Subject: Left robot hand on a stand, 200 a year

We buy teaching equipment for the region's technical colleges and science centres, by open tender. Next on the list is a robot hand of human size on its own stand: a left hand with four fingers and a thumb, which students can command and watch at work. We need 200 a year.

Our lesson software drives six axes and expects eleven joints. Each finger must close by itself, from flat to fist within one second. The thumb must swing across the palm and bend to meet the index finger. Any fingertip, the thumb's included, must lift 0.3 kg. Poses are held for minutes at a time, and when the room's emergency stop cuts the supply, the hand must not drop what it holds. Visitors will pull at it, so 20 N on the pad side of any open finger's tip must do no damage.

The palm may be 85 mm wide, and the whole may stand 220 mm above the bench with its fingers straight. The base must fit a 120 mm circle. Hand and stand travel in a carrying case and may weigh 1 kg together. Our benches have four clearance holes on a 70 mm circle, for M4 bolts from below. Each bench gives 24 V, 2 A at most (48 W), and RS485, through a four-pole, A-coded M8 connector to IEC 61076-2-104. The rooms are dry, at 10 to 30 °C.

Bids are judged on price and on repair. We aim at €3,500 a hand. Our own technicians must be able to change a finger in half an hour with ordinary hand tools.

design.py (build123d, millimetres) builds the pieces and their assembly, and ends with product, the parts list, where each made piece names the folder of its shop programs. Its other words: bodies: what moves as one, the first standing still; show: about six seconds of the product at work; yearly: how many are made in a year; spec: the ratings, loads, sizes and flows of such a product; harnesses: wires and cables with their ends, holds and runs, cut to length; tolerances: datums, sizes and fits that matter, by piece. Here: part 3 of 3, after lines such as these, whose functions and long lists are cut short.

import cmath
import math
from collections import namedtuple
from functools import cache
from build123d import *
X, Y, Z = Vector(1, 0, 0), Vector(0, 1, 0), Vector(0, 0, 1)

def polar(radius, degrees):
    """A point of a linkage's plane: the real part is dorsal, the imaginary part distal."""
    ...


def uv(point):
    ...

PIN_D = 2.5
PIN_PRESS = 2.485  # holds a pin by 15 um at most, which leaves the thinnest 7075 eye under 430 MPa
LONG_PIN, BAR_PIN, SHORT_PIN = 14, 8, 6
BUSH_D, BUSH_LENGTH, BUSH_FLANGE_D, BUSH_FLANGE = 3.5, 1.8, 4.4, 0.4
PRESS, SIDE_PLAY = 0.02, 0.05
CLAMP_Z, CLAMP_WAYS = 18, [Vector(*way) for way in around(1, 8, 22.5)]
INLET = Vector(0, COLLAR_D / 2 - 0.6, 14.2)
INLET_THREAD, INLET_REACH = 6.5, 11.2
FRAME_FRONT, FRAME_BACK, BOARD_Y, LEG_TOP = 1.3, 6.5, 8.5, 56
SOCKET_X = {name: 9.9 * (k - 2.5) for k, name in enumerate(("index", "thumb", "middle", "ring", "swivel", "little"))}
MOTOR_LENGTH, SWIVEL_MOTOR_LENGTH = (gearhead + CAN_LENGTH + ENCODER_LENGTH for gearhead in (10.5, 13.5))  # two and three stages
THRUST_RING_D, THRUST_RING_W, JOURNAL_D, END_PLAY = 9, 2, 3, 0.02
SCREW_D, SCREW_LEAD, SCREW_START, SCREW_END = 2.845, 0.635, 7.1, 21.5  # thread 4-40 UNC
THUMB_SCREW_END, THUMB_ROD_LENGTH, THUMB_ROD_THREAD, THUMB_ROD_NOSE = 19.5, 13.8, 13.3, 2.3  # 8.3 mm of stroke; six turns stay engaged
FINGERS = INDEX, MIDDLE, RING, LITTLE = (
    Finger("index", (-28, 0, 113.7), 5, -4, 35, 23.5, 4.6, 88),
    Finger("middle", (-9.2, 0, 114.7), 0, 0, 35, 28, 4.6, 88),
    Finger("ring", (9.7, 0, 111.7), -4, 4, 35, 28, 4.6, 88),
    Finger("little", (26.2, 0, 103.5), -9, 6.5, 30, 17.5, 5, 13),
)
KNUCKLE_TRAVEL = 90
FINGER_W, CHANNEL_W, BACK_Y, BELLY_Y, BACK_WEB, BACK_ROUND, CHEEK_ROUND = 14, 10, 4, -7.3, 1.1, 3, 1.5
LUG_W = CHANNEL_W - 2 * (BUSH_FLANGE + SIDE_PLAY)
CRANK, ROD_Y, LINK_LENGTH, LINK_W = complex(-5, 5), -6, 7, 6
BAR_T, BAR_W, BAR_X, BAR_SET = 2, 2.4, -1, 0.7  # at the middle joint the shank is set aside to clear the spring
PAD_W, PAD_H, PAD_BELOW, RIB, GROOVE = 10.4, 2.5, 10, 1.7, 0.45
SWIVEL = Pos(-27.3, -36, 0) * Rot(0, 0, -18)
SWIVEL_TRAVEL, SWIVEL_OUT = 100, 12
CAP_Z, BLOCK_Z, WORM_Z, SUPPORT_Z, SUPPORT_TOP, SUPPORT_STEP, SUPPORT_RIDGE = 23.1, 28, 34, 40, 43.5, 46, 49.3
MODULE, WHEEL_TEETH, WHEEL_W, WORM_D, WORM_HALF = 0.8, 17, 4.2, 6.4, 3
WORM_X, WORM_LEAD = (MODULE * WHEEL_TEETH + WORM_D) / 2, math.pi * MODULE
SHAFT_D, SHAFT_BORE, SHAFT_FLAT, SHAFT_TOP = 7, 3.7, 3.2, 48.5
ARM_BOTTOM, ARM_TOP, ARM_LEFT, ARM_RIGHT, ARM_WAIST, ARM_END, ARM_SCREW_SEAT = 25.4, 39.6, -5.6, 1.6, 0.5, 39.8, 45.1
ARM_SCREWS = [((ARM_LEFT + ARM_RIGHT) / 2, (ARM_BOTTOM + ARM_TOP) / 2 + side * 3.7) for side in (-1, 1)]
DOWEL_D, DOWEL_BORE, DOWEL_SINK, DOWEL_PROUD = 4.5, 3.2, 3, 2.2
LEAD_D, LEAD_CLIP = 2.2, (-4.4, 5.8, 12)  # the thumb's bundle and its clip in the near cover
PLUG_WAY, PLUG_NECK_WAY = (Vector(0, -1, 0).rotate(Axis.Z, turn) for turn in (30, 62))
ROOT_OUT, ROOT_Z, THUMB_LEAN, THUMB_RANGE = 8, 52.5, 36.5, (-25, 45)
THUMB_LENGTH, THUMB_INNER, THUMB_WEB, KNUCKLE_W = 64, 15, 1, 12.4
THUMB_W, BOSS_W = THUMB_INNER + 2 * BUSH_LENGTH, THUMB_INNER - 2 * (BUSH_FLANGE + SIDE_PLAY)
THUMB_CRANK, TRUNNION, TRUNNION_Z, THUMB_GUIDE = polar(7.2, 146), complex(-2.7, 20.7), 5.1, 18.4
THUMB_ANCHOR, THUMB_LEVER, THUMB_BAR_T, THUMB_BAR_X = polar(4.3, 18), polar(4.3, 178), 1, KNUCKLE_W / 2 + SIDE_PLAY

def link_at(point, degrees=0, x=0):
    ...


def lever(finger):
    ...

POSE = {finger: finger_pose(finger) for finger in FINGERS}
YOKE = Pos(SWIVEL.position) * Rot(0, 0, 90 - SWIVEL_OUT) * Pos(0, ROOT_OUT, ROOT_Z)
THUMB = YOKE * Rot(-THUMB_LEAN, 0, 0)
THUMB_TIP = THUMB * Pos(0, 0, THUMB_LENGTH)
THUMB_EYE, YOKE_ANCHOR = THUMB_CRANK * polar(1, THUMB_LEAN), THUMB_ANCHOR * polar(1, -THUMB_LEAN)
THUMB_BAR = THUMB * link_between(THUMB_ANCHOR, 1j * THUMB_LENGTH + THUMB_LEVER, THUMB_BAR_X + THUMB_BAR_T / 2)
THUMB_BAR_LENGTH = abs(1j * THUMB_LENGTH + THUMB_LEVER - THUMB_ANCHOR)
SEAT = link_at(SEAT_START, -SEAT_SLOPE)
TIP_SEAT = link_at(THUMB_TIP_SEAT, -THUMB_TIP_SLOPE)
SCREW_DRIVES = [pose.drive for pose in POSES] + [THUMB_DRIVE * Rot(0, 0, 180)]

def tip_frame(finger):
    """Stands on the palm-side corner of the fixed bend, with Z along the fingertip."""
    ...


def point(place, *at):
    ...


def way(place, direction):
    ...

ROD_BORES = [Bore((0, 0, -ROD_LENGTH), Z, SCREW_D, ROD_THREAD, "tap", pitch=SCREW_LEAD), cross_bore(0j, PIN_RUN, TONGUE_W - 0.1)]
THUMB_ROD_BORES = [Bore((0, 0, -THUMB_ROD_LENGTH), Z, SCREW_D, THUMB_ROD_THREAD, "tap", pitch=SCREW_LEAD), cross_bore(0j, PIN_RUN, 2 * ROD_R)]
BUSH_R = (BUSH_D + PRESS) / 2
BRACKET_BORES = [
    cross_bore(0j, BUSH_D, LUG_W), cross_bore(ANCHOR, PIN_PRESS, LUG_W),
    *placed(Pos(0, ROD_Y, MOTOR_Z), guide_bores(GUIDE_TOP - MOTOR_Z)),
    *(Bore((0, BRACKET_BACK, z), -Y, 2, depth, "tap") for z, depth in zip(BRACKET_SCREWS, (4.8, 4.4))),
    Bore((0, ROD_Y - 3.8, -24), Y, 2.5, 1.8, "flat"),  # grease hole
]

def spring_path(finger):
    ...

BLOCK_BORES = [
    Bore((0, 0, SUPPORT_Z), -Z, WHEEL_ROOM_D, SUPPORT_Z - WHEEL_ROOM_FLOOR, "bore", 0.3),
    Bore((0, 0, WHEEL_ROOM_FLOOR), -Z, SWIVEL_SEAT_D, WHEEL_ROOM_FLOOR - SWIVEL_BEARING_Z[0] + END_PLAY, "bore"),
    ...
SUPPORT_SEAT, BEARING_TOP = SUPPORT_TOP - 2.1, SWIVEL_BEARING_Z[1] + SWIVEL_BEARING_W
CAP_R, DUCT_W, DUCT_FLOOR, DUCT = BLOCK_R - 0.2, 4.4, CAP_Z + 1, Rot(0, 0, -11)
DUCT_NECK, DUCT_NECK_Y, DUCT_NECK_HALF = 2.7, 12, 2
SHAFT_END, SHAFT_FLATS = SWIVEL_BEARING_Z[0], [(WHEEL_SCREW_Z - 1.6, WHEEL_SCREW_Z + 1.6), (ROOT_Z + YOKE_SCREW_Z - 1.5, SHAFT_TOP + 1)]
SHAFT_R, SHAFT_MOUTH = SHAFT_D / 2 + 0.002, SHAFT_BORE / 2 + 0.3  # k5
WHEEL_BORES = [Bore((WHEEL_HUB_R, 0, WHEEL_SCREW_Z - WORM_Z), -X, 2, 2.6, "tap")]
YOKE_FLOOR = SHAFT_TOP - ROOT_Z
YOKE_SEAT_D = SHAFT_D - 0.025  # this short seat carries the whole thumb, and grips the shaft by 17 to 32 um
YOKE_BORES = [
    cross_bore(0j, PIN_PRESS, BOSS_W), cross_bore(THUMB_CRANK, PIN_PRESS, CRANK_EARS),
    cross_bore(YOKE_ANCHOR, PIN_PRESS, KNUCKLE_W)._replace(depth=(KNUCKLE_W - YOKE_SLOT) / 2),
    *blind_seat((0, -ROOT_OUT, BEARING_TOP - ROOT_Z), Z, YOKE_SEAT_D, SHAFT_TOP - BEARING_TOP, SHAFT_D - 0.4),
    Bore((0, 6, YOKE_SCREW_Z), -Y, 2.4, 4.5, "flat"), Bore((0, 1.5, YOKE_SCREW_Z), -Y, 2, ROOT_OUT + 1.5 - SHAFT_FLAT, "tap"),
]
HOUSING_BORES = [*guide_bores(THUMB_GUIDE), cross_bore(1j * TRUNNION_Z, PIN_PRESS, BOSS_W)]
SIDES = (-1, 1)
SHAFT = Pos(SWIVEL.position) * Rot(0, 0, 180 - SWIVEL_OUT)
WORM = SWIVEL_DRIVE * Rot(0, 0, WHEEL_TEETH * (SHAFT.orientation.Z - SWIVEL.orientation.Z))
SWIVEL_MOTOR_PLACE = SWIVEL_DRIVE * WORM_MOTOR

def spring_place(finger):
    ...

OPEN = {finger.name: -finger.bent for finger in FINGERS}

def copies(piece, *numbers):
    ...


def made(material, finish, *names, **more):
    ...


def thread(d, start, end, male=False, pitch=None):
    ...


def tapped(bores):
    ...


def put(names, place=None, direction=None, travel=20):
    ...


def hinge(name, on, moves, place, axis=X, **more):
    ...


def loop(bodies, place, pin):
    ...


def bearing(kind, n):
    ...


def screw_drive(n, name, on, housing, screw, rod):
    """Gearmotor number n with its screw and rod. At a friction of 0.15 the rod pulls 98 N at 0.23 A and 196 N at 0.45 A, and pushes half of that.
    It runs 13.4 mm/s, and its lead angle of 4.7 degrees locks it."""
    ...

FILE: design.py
def finger_unit(n, finger, distal):
    name, pose, little = finger.name, POSE[finger], finger is LITTLE
    channel, plate, bar, spring = ([f"Little {piece}-1" for piece in ("channel", "plate", "bar", "spring")] if little else
                                   [f"{piece}-{n}" for piece in ("Proximal channel", "Proximal plate", "Coupling bar", "Joint spring")])
    bracket, link, rod_pin, back, pad = (f"{piece}-{n}" for piece in ("Knuckle bracket", "Rod end", "Short pin", "Fingertip back", "Finger pad"))
    pins, bushes = (copies(piece, *range(4 * n - 3, 4 * n + 1)) for piece in ("Finger pin", "Bush"))
    anchor_pin, lever_pin = copies("Bar pin", 2 * n - 1, 2 * n)
    motor, drive_steps, drive = screw_drive(n, name, "palm", bracket, f"Lead screw-{n}", f"Push rod-{n}")
    tip, legs = pose.distal * tip_frame(finger), spring_path(finger)
    return drive, {
        "bodies": {f"{name} link": [link, rod_pin], f"{name} proximal": [channel, plate, spring, *pins], f"{name} bar": [bar],
                   f"{name} distal": [distal, back, pad, lever_pin, *bushes[2:]]},
        "joins": [*([pin, channel, "press"] for pin in pins), *([part, bracket, "press"] for part in (anchor_pin, *bushes[:2])),
                  *([part, distal, "press"] for part in (lever_pin, *bushes[2:])), [rod_pin, link, "press"], [back, distal, "glue"], [pad, distal, "glue"]],
        "joints": [hinge(name, "palm", f"{name} proximal", pose.base, range=[-finger.bent, KNUCKLE_TRAVEL - finger.bent]),
                   hinge(f"{name} middle joint", f"{name} proximal", f"{name} distal", pose.distal),
                   hinge(f"{name} bar", "palm", f"{name} bar", pose.bar), hinge(f"{name} link", f"{name} rod", f"{name} link", pose.link)],
        "loops": [loop([f"{name} link", f"{name} proximal"], pose.proximal, CRANK),
                  loop([f"{name} bar", f"{name} distal"], pose.distal * Pos(BAR_X, 0, 0), lever(finger))],
        "springs": [{"copy": spring, "from": [f"{name} proximal", point(spring_place(finger), legs @ 0)],
                     "to": [f"{name} distal", point(spring_place(finger), legs @ 1)]}],
        # Closing torque at rated current, after the friction of guide and pins: 0.44 N m open, 0.57 half way, 0.4 in the fist; it closes in 0.75 s
        "drives": [{"joint": name, "by": motor, "rated": 0.4, "peak": 0.8, "speed": 120, "brake": False}],
        "tools": [{"on": pad, "at": point(tip, 0, -PAD_H, 16), "payload_kg": 0.3}],
        "order": [
            {"group": f"{name} tip", "steps": [
                put(distal), put(bushes[2], pose.base, -X), put(bushes[3], pose.base, X), put(back, tip, Y), put(pad, tip, -Y),
                put(bar, pose.distal, -Y - Z, 45), put(lever_pin, pose.base, X)]},
            {"group": name, "steps": [
                put(bracket), put(bushes[0], pose.base, -X), put(bushes[1], pose.base, X), *drive_steps, put(link, pose.base, -Y),
                put(rod_pin, pose.base, X), put(f"@{name} tip", pose.base, Z, 70), put(anchor_pin, pose.base, X),
                {"put": [spring], "path": [way(pose.distal, -Z * 7), way(pose.distal, Y * 20)]}, put(channel, pose.proximal, Y, 30), put(pins[:3], pose.base, X),
                {"put": [plate], "path": [way(pose.proximal, -Y * 4.5), way(pose.base, X * 20)]}, put(pins[3], pose.base, X)]}],
    }


def thumb_unit():
    frame, yoke, tip, housing = "Thumb frame-1", "Thumb yoke-1", "Thumb tip-1", "Thumb drive housing-1"
    bushes, hinge_pins = copies("Bush", *range(18, 24)), copies("Thumb hinge pin", 1, 2, 3, 4)
    anchor_pin, lever_pin, *trunnions = copies("Short pin", 6, 7, 8, 9)
    motor, drive_steps, drive = screw_drive(5, "thumb", "thumb drive", housing, "Thumb lead screw-1", "Thumb rod-1")
    return drive, {
        "bodies": {"thumb yoke": [yoke, "Thumb hood-1", "Bar pin-9", anchor_pin, *hinge_pins[:2], "Yoke set screw-1", "Swivel shaft-1", "Worm wheel-1",
                                  "Wheel set screw-1", "Shaft liner-1", *copies("Swivel bearing inner", 1, 2)],
                   "thumb body": [frame, *bushes, "Near thumb cover-1", "Far thumb cover-1", "Thumb guard-1", "Thumb pad-1",
                                  *copies("Thumb screw", *range(1, 7))],
                   "thumb drive": [housing, motor[0], "Thrust bearing outer-5", "Thrust ring-5", *copies("Motor screw", 9, 10), *trunnions],
                   "thumb bar": ["Thumb bar-1"], "thumb tip": [tip, "Thumb tip pad-1", lever_pin, *hinge_pins[2:4]]},
        "joins": [*([bush, frame, "press"] for bush in bushes), *([pin, yoke, "press"] for pin in (anchor_pin, "Bar pin-9", *hinge_pins[:2])),
                  *([pin, tip, "press"] for pin in (lever_pin, *hinge_pins[2:])), *([pin, housing, "press"] for pin in trunnions),
                  ["Thumb hood-1", yoke, "glue"], ["Thumb guard-1", frame, "glue"],
                  ["Thumb pad-1", frame, "glue"], ["Thumb tip pad-1", tip, "glue"]],
        "joints": [hinge("thumb", "thumb yoke", "thumb body", THUMB, range=THUMB_RANGE, after=OPEN), hinge("thumb tip", "thumb body", "thumb tip", THUMB_TIP),
                   hinge("thumb bar", "thumb yoke", "thumb bar", THUMB_BAR), hinge("thumb trunnion", "thumb body", "thumb drive", THUMB * link_at(TRUNNION))],
        "loops": [loop(["thumb rod", "thumb yoke"], YOKE, THUMB_CRANK),
                  loop(["thumb bar", "thumb tip"], THUMB_BAR, 1j * THUMB_BAR_LENGTH)],
        # At rated current, after the friction of the pins: 0.52 N m open, 0.66 half way, 0.54 closed
        "drives": [{"joint": "thumb", "by": motor, "rated": 0.5, "peak": 1.0, "speed": 90, "brake": False}],
        "tools": [{"on": "Thumb tip pad-1", "at": point(THUMB_TIP * TIP_SEAT, 0, -5, 11), "payload_kg": 0.3}],
        "order": [
            {"group": "thumb drive", "steps": [put(housing), *drive_steps]},
            {"group": "thumb body", "steps": [
                put(frame), *({"put": bushes[k::2], "path": [way(THUMB, -X * side * 4), way(THUMB, Y * 20)]} for k, side in enumerate(SIDES)),
                put("@thumb drive", THUMB, Y, 30), put(trunnions[0], THUMB, -X), put(trunnions[1], THUMB, X), put("Thumb pad-1", THUMB, -Y)]},
            {"group": "thumb", "steps": [
                put("@swivel"), put("Thumb bar-1", THUMB, X),
                {"put": ["@thumb body"], "path": [way(THUMB_BAR, Z * 8), way(THUMB, -Y * 40)]},
                put(tip, THUMB, Z), put(hinge_pins[0:4:2], THUMB, -X), put([*hinge_pins[1:4:2], lever_pin, "Bar pin-9"], THUMB, X),
                put("Thumb hood-1", YOKE, -Y, 25), put(["Thumb guard-1", "Thumb tip pad-1"], THUMB * SEAT, -Y)]}],
    }


def swivel_unit():
    shaft, wheel, block, support = "Swivel shaft-1", "Worm wheel-1", "Swivel block-1", "Swivel support-1"
    motor, lower, upper = ["Swivel gearmotor-1", "Swivel gearmotor shaft-1"], bearing("Swivel", 1), bearing("Swivel", 2)
    dowels = copies("Hollow dowel", 1, 2)
    return {
        "bodies": {"worm": ["Worm-1", motor[1]]},
        "joins": [*([shaft, part, "press"] for part in (wheel, lower[0], upper[0], "Thumb yoke-1", "Shaft liner-1")),
                  *([part, support, "press"] for part in dowels), ["Bush-17", block, "press"], ["Thrust ring-6", block, "glue"], ["Worm plug-1", block, "glue"]],
        "joints": [hinge("swivel", "palm", "thumb yoke", SHAFT * Pos(0, 0, WORM_Z), Z, range=[0, SWIVEL_TRAVEL]), hinge("worm", "palm", "worm", WORM, Z)],
        "couples": [{"follows": "worm", "drive": "swivel", "ratio": WHEEL_TEETH, "between": ["Worm-1", wheel]}],
        # At a friction of 0.15 in mesh, journals and shoulders the gear passes on 30%: 0.12 N m x 17 x 0.3 at 0.22 A. Together they lock it.
        "drives": [{"joint": "swivel", "by": motor, "rated": 0.6, "peak": 0.9, "speed": 100, "brake": False}],
        "order": [
            # The bare yoke is pressed on first, and each ring after it by its own face, so that no press goes through a bearing's balls.
            {"group": "support", "steps": [put(support), put(dowels, SWIVEL, Y), put(upper, SHAFT, -Z)]},
            {"group": "wheel", "steps": [
                put("Thumb yoke-1"), put("Short pin-6", THUMB, X), put(shaft, SHAFT, -Z), put("Yoke set screw-1", YOKE, Y), put("Shaft liner-1", SHAFT, -Z, 30),
                put("@support", SHAFT, -Z, 30), put(wheel, SHAFT, -Z), put("Wheel set screw-1", SHAFT, X), put(lower, SHAFT, -Z)]},
            {"group": "swivel", "steps": [
                put(block), put("Bush-17", WORM, -Z, 35), put("@wheel", SHAFT, Z), put(copies("Screw M2x6", 9, 10, 11), SHAFT, Z),
                {**put("Worm-1", WORM, -Z, 30), "lead": WORM_LEAD, "at": WORM.position}, put("Thrust ring-6", WORM, -Z, 35), put(motor, WORM, -Z, 35),
                put(copies("Motor screw", 11, 12), WORM, -Z, 40), put("Worm plug-1", SWIVEL, PLUG_WAY)]}],
    }


WORLD = Location()
PALM = {
    "joins": [*([part, "Palm shell-1", "glue"] for part in ("Palm pad-1", "Vent bezel-1", *copies("Insert", 1, 2, 3))),
              ["Short pin-5", "Stand collar-1", "press"]],
    "order": [
        {"group": "shell", "steps": [put("Palm shell-1"), put(copies("Insert", 1, 2, 3), WORLD, Y), put(["Palm pad-1", "Vent bezel-1"], WORLD, -Y)]},
        {"group": "stand", "steps": [put("Stand collar-1"), put("Short pin-5", WORLD, Z), put("Inlet socket-1", WORLD, Y), put("Stand flange-1", WORLD, -Z),
                                     put(copies("Collar screw", 1, 2, 3, 4), WORLD, -Z), put("Stand sole-1", WORLD, -Z),
                                     put(copies("Flange screw", *range(1, 9)), WORLD, Z)]},
        put("Palm frame-1"), put("Wrist ring-1", WORLD, -Z), put(copies("Foot screw", 1, 2, 3), WORLD, -Z),
        put("Wrist board-1", WORLD, -Z), put(copies("Screw M2x4", 5, 6, 7), WORLD, -Z),
        put("@shell", WORLD, -Y, 40), put(copies("Shell screw", 1, 2, 3), WORLD, Y),
        *(step for n, (finger, pose) in enumerate(POSE.items(), 1)
          for step in (put(f"@{finger.name}", pose.base, Z, 90), put(copies("Screw M2x6", 2 * n - 1, 2 * n), pose.base, Y))),
        put("@thumb", SWIVEL, -Y, 70), put(copies("Support screw", 1, 2), SWIVEL, Y),
        put("Main board-1", WORLD, Y), put(copies("Screw M2x4", 1, 2, 3, 4), WORLD, Y),
        {"put": ["Near thumb cover-1"], "path": [way(THUMB, -X), way(YOKE, Y * 50)]}, put(copies("Thumb screw", 1, 2, 3), THUMB, -X),
        {"put": ["Far thumb cover-1"], "path": [way(THUMB, X), way(YOKE, Y * 50)]}, put(copies("Thumb screw", 4, 5, 6), THUMB, X, 5),
        {"put": ["Swivel cap-1"], "path": [-Z * 2, way(SWIVEL, -Y * 40)]}, put(copies("Screw M2x5", 5, 6), WORLD, -Z, 10),
        put("Back cover-1", WORLD, Y, 40), put(copies("Screw M2x5", 1, 2, 3, 4), WORLD, Y, 25),
        put("@stand", WORLD, -Z), *(put(f"Clamp screw-{n}", WORLD, out) for n, out in enumerate(CLAMP_WAYS, 1)),
    ],
}
DISTALS = ("Index distal-1", "Long distal-1", "Long distal-2", "Little distal-1")
UNITS = [*(unit for n, finger in enumerate(FINGERS) for unit in finger_unit(n + 1, finger, DISTALS[n])), swivel_unit(), *thumb_unit(), PALM]

# ======== Wiring
# +24V: from the host through the M8 inlet and the wrist board's 2.5 A fuse to six DRV8231A on the main board; 1.2 A without end, 2 A peak.
#       Each bridge feeds one gearmotor (0.23 A, 0.45 A peak; the swivel's 0.22 and 0.31) through pins 1 and 2 of its lead, and reports its current.
#       The controller sets the mean by pulses of 100 kHz, whose ripple in 0.22 mH is 0.25 A: the crests, 0.58 and 0.42 A, stay under the trips at 1 and 0.73 A.
#       Should it fail, the trips alone hold the means to about 0.51 and 0.34 A. It stops each finger at its set force, allows the peak for a second at most,
#       lowers the swivel's current as the thumb comes upright (33 N on its pad at most), and keeps the sum under 2 A.
#       Six stalled windings at their peak take 0.9 A from the rail.
#       A capacitor and a 26 V suppressor take what braking returns. The host's emergency stop cuts the rail, and screws and worm then hold the grip.
# +3V3: step-down converter on the main board, 0.1 A, to the controller, the RS485 transceiver and, through pins 3 and 4 of each lead,
#       the six Hall encoders, whose two channels come back on pins 5 and 6. A diode and 47 uF keep it up for 20 ms after the 24 V fail.
#       The controller sees them fall, brakes the motors and writes the six counts to its flash; as the drives lock, it wakes knowing its pose.
# Bus:  RS485 from the inlet, ended by 120 ohms on the wrist board and clamped at the main board's socket. A resistor keeps the driver off during a reset.
INLET_NETS = ["VIN", "GND", "BUS_A", "BUS_B"]
BUS_NETS = ["+24V", "+24V", "GND", "GND", "BUS_A", "BUS_B"]
LEAD_COLOURS = ["red", "black", "orange", "brown", "yellow", "white"]
BOARD_IN = "Screw M2x4-4"  # the main board's last screw


def motor_nets(name):
    return [f"{name.upper()}_M1", f"{name.upper()}_M2", "+3V3", "GND", f"{name.upper()}_A", f"{name.upper()}_B"]


def motor_lead(name, copy, place, length, runs, holds=None, laid=BOARD_IN, **plug):
    """The six wires that a gearmotor comes with, ending in a JST SH plug."""
    return {
        "name": f"{name.capitalize()} lead", "after": laid, "holds": holds or {}, "runs": runs,
        "ends": {"motor": {"on": copy, "by": "lead", "at": point(place, 0, 1, 1 - length), "out": way(place, Y), "row": way(place, -X), "pitch": 0.8},
                 "board": {"board": "Main board-1", "ref": f"J{list(SOCKET_X).index(name) + 1}", "after": BOARD_IN,
                           "keyed": "a numbered tag on each plug", **plug}},
        "wires": [[net, f"motor.{pin}", f"board.{pin}", f"AWG32 {colour} silicone", 0.23 if pin < 3 else 0.01]
                  for pin, (net, colour) in enumerate(zip(motor_nets(name), LEAD_COLOURS), 1)],
    }


def glued(copy, place, at, along):
    return {"by": "glue", "on": copy, "at": point(place, *at), "along": way(place, along), "after": BOARD_IN}


HARNESSES = [
    *(motor_lead(finger.name, f"Gearmotor-{n}", POSE[finger].drive, MOTOR_LENGTH,
                 [["motor", length, point(POSE[finger].drive, 0, 11, 5 - MOTOR_LENGTH), "board"]])
      for n, (finger, length) in enumerate(zip(FINGERS, (31, 31, 33, 42)), 1)),
    motor_lead("swivel", "Swivel gearmotor-1", SWIVEL_MOTOR_PLACE, SWIVEL_MOTOR_LENGTH,
               [["motor", 30, (-7, 13, 37), (0, 14, 42), "frame", 17, "board"]],
               {"frame": glued("Palm frame-1", WORLD, (10, BOARD_Y + 1.3, 46), Z + X)}),
    motor_lead("thumb", "Gearmotor-5", SCREW_DRIVES[4], MOTOR_LENGTH,
               [["motor", 55, point(THUMB, -6.3, 8.5, 53), point(THUMB, -6.4, 7.2, 31), "clip", 65, point(THUMB, -2, 2.5, 6), point(THUMB, 0, 0, 0),
                 point(YOKE, 0, -5, -0.8), point(SWIVEL, 0, 0, SHAFT_TOP), point(SWIVEL, 0, 0, SHAFT_END), "duct"],
                {"via": ["duct", 55, point(SWIVEL, 3, 23, 28), point(SWIVEL, 2.2, 28, 34), point(SWIVEL, 3.6, 35, 39), (-9.3, 6, 41), "frame"], "cover": "braid"},
                ["frame", 13, "board"]],
               {"clip": {"by": "Near thumb cover-1", "at": point(THUMB, *LEAD_CLIP), "along": way(THUMB, -Z), "after": "Near thumb cover-1"},
                "duct": {"by": "Swivel cap-1", "at": point(SWIVEL * DUCT, 0, DUCT_NECK_Y, BLOCK_Z - DUCT_NECK / 2), "along": way(SWIVEL * DUCT, Y),
                         "after": "Swivel cap-1"},
                "frame": glued("Palm frame-1", WORLD, (-12, BOARD_Y + 1.8, 49.5), Z - X / 3)}, "Thumb tip pad-1", fitted_in_place=True),
    {"name": "Wrist lead", "after": "Screw M2x4-7", "runs": [["wrist", 46, (2.5, -6, 34), (3.5, 1, 37), (-1, 4, 45), "main"]],
     "ends": {"wrist": {"board": "Wrist board-1", "ref": "J2"}, "main": {"board": "Main board-1", "ref": "J7", "after": BOARD_IN}},
     "wires": [[net, f"wrist.{pin}", f"main.{pin}", f"AWG26 {colour} silicone", 0.6 if pin < 5 else 0.05]
               for pin, (net, colour) in enumerate(zip(BUS_NETS, ["red", "red", "black", "black", "yellow", "green"]), 1)]},
    {"name": "Inlet lead", "after": "Screw M2x5-4", "runs": [["inlet", 75, (4, 11, 11), (12, 3, 8), (8, -8, 7), (-5, -8, 7), (-11, 3, 9), (-6, 11, 12), "wrist"]],
     "ends": {"inlet": {"on": "Inlet socket-1", "by": "lead", "at": INLET - Y * INLET_REACH, "out": -Y, "row": X, "pitch": 1.5},
              "wrist": {"board": "Wrist board-1", "ref": "J1", "fitted_in_place": True}},
     "wires": [[net, f"inlet.{pin}", f"wrist.{terminal}", f"AWG26 {colour} silicone", amps] for terminal, (net, pin, colour, amps) in
               enumerate(zip(INLET_NETS, (1, 3, 2, 4), ("brown", "blue", "white", "black"), (1.2, 1.2, 0.05, 0.05)), 1)]},
]


# ======== Sizes that are held closer than the general tolerance
FLANK_BAND, FLANK_R, DOWEL_ZONE, SHANK_BAND = 0.02, 2, 0.01, [-0.008, 0]


def flanks(width, z=0):
    """The two faces of a link that set a hinge's side play."""
    return [{"at": (side * width / 2, 0, z + FLANK_R), "place": FLANK_BAND} for side in SIDES]


def dowel_seats(place, y, d):
    return [{"at": point(place, x, y, z), "d": d, "size": "H7", "position": DOWEL_ZONE} for x, z in ARM_SCREWS]


def pin_seats(pin, width, sides=(1,)):
    """The seats that keep the thumb's overhung pins from rocking."""
    return [{"at": (side * (width / 2 - 1), *uv(pin + polar(PIN_PRESS / 2, 45))), "size": "H6"} for side in sides]


CLOSE_SIZES = {
    "Bush": [*({"at": (FLANK_R, 0, z), "place": FLANK_BAND} for z in (0, -BUSH_FLANGE)), {"at": (BUSH_R, 0, BUSH_LENGTH / 2), "size": SHANK_BAND}],
    **dict.fromkeys(("Knuckle bracket", "Index distal", "Long distal", "Little distal"), flanks(LUG_W)),
    **dict.fromkeys(("Proximal channel", "Little channel"), flanks(CHANNEL_W)),
    "Thumb yoke": [*flanks(BOSS_W), *pin_seats(0j, BOSS_W, SIDES), *pin_seats(YOKE_ANCHOR, KNUCKLE_W),
                   {"at": (0, -ROOT_OUT, YOKE_FLOOR - 1), "d": YOKE_SEAT_D, "size": "H6"}],
    "Thumb tip": [*flanks(BOSS_W), *pin_seats(0j, BOSS_W), *pin_seats(THUMB_LEVER, KNUCKLE_W)],
    "Thumb drive housing": [*flanks(BOSS_W, TRUNNION_Z), *pin_seats(1j * TRUNNION_Z, BOSS_W, SIDES)],
    "Thumb frame": flanks(THUMB_INNER),
    "Swivel shaft": [{"at": (-SHAFT_R, 0, BEARING_TOP), "size": "js5"}],
    "Swivel support": dowel_seats(WORLD, ARM_END - DOWEL_SINK / 2, DOWEL_D - PRESS),
    "Palm frame": dowel_seats(SWIVEL, ARM_END + DOWEL_PROUD / 2, DOWEL_D),
}

BRIGHT, SLATE, BLACK, GREY, PAD_GREY = "aluminium", "#7d7e82 anodised aluminium", "#2b2c30 anodised aluminium", "#8f9194 paint", "#3d414d plastic"
# The gearheads are ordered with a two-hole flange and a tang on the shaft, as their makers offer for lots of hundreds.
# Both have the same 12 x 22 motor: 8.2 mN m an ampere, 18 ohms, 0.22 mH, 28000 rpm and 0.02 A unloaded, 1.7 mN m rated; two stages pass on 82%, three 75%.
FINGER_MOTOR = "coreless gear motor 12 x 35 mm, 24 V 0.45 A peak, 0.22 mH, 22:1, 1270 rpm, 62 mN m peak, with Hall encoder"
SWIVEL_MOTOR = "coreless gear motor 12 x 38 mm, 24 V 0.31 A peak, 0.22 mH, 99:1, 283 rpm, 177 mN m peak, with Hall encoder"

product = {
    "name": "Five-finger linkage hand",
    "yearly": 200,
    "pieces": {
        **made("mild steel S235", "zinc steel", "Stand sole"),
        **made("aluminium 6061-T6", "white paint", "Stand flange", "Stand collar"),
        **made("aluminium 6061-T6", BRIGHT, "Wrist ring", "Proximal plate", "Little plate"),
        **made("aluminium 6061-T6", BRIGHT, "Swivel block", threads=tapped(BLOCK_BORES)),
        **made("aluminium 6061-T6", BLACK, "Palm frame"),
        **made("free-cutting steel 11SMnPb30", "blackened steel", "Knuckle bracket", threads=tapped(BRACKET_BORES)),
        **made("aluminium 6061-T6", SLATE, "Swivel support"),
        **made("aluminium 7075-T6", SLATE, "Index distal", "Long distal", "Little distal", "Thumb frame", "Thumb tip"),
        **made("aluminium 7075-T6", BRIGHT, "Proximal channel", "Little channel"),
        **made("aluminium 7075-T6", BRIGHT, "Thumb yoke", threads=tapped(YOKE_BORES)),
        **made("aluminium 7075-T6", BRIGHT, "Thumb drive housing", threads=tapped(HOUSING_BORES)),
        # All 42CrMo4 is bought quenched and tempered (+QT)
        **made("alloy steel 42CrMo4", "nickel", "Coupling bar", "Little bar", "Thumb bar", "Thumb hinge pin"),
        **made("alloy steel 42CrMo4", "blackened steel", "Swivel shaft", "Hollow dowel"),
        **made("alloy steel 42CrMo4", "blackened steel", "Lead screw", threads=[thread(SCREW_D, Z * SCREW_START, Z * SCREW_END, True, SCREW_LEAD)]),
        **made("alloy steel 42CrMo4", "blackened steel", "Thumb lead screw", threads=[thread(SCREW_D, Z * SCREW_START, Z * THUMB_SCREW_END, True, SCREW_LEAD)]),
        **made("case-hardening steel 16MnCr5", "steel", "Worm"),
        **made("phosphor bronze", "bronze", "Push rod", threads=tapped(ROD_BORES)),
        **made("phosphor bronze", "bronze", "Thumb rod", threads=tapped(THUMB_ROD_BORES)),
        **made("phosphor bronze", "bronze", "Thrust ring", threads=[thread(THRUST_RING_D, (0, 0, 0), (0, 0, -THRUST_RING_W), True)]),
        **made("phosphor bronze", "bronze", "Worm wheel", threads=tapped(WHEEL_BORES)),
        **made("phosphor bronze", "bronze", "Bush"),
        **made("brass C360", "brass", "Rod end"),
        **made("spring steel", "blackened steel", "Joint spring", "Little spring"),
        **made("acetal (POM)", "#3c4450 plastic", "Swivel cap"),
        # A motor sheds 1 W at its rated current and nothing while it holds, so the covers stay under the resin's 55 C.
        **made("resin", GREY, "Palm shell", "Back cover", "Near thumb cover", "Far thumb cover", "Thumb hood", "Thumb guard"),
        **made("resin", "#b4b5b2 paint", "Fingertip back", "Vent bezel", "Worm plug"),
        **made("rubber NBR", PAD_GREY, "Palm pad", "Finger pad", "Thumb pad", "Thumb tip pad"),
        **made("FR4", "green plastic", "Main board", "Wrist board"),
        "Gearmotor": {"bought": FINGER_MOTOR, "material": "steel", "finish": "nickel", "grams": 19},
        "Gearmotor shaft": {"bought": FINGER_MOTOR, "material": "steel", "finish": "steel", "grams": 0.4},
        "Swivel gearmotor": {"bought": SWIVEL_MOTOR, "material": "steel", "finish": "nickel", "grams": 21},
        "Swivel gearmotor shaft": {"bought": SWIVEL_MOTOR, "material": "steel", "finish": "steel", "grams": 0.4},
        **{f"Thrust bearing {part}": {"bought": "thrust ball bearing F3-8M 3x8x3.5", "material": "steel", "finish": "steel", "grams": grams}
           for part, grams in (("inner", 0.6), ("outer", 0.3))},
        **{f"Swivel bearing {part}": {"bought": "ball bearing 687 7x14x3.5", "material": "steel", "finish": "steel", "grams": 1} for part in ("inner", "outer")},
        **{name: {"bought": f"hardened and ground dowel pin {PIN_D}x{length}, h6", "material": "bearing steel 100Cr6", "finish": "steel"}
           for name, length in (("Finger pin", LONG_PIN), ("Bar pin", BAR_PIN), ("Short pin", SHORT_PIN))},
        # The liner's ends are flared hot after fitting, which holds it and rounds the lead's way
        "Shaft liner": {"bought": "PTFE sleeving AWG 8, light wall, as cable bush", "material": "PTFE", "finish": "white plastic"},
        "Insert": {"bought": "knurled threaded bush M2 x 3, for bonding", "material": "brass", "finish": "brass",
                   "threads": [thread(2, (0, 0, 0), (0, 0, -3))]},
        "Inlet socket": {"bought": "M8 panel plug with leads, DC power inlet 24 V 4 A and RS485", "material": "brass", "finish": "nickel", "grams": 4,
                         "threads": [thread(8, (0, 0, 0), (0, 0, -INLET_THREAD), True)]},
        # Screws are set with threadlocker, and pressed pins with retaining compound, which the joins leave out
        "Clamp screw": {"bought": "cone point set screw M3x10, ISO 4027", "material": "stainless steel 304", "finish": "stainless steel",
                        "threads": [thread(3, (0, 0, 0), (0, 0, -8.8), True)]},
        "Thumb screw": {"bought": "low pan head screw M1.6x2.5, JCIS 10-70", "material": "stainless steel 304", "finish": "stainless steel",
                        "threads": [thread(1.6, (0, 0, 0), (0, 0, -2.5), True)]},
        **{name: {"bought": standard, "finish": "stainless steel"} for name, standard in (
            ("Flange screw", "ISO7380 M2.5x4"), ("Collar screw", "ISO10642 M3x12"), ("Foot screw", "ISO7380 M3x8"), ("Motor screw", "ISO4762 M1.6x4"),
            ("Screw M2x4", "ISO4762 M2x4"), ("Screw M2x5", "ISO4762 M2x5"), ("Screw M2x6", "ISO4762 M2x6"), ("Shell screw", "ISO4762 M2x8"),
            ("Support screw", "ISO4762 M3x14"), ("Wheel set screw", "ISO4026 M2x2.5"), ("Yoke set screw", "ISO4026 M2x5"))},
    },
    "bodies": {"palm": ["Palm frame-1"], **{name: members for unit in UNITS for name, members in unit.get("bodies", {}).items()}},
    **{key: [entry for unit in UNITS for entry in unit.get(key, [])] for key in ("joins", "joints", "loops", "couples", "springs", "drives", "tools", "order")},
    "harnesses": HARNESSES,
    "tolerances": {piece: {"general": "ISO 2768-mK", "features": features} for piece, features in CLOSE_SIZES.items()},
    "show": [
        {"move": {**OPEN, "thumb": THUMB_RANGE[0]}, "seconds": 0.9},  # the flat hand
        {"move": {"swivel": 96, "thumb": 0}, "seconds": 1},  # the thumb comes opposite
        {"move": {"index": 38 - INDEX.bent, "thumb": 17}, "seconds": 0.8},  # a pinch
        {"move": {"index": -INDEX.bent, "thumb": 0}, "seconds": 0.5},
        {"move": {"swivel": 40, "thumb": 40}, "seconds": 0.8},  # the thumb folds over the palm
        {"move": {"swivel": 0, "thumb": 0}, "seconds": 0.6},
        {"move": {finger.name: KNUCKLE_TRAVEL - 2 - finger.bent for finger in FINGERS}, "seconds": 0.9},  # a grip
        {"move": {"little": 0}, "seconds": 0.8},
    ],
    "spec": {"grams": 870, "volts": 24, "watts": 48},
}
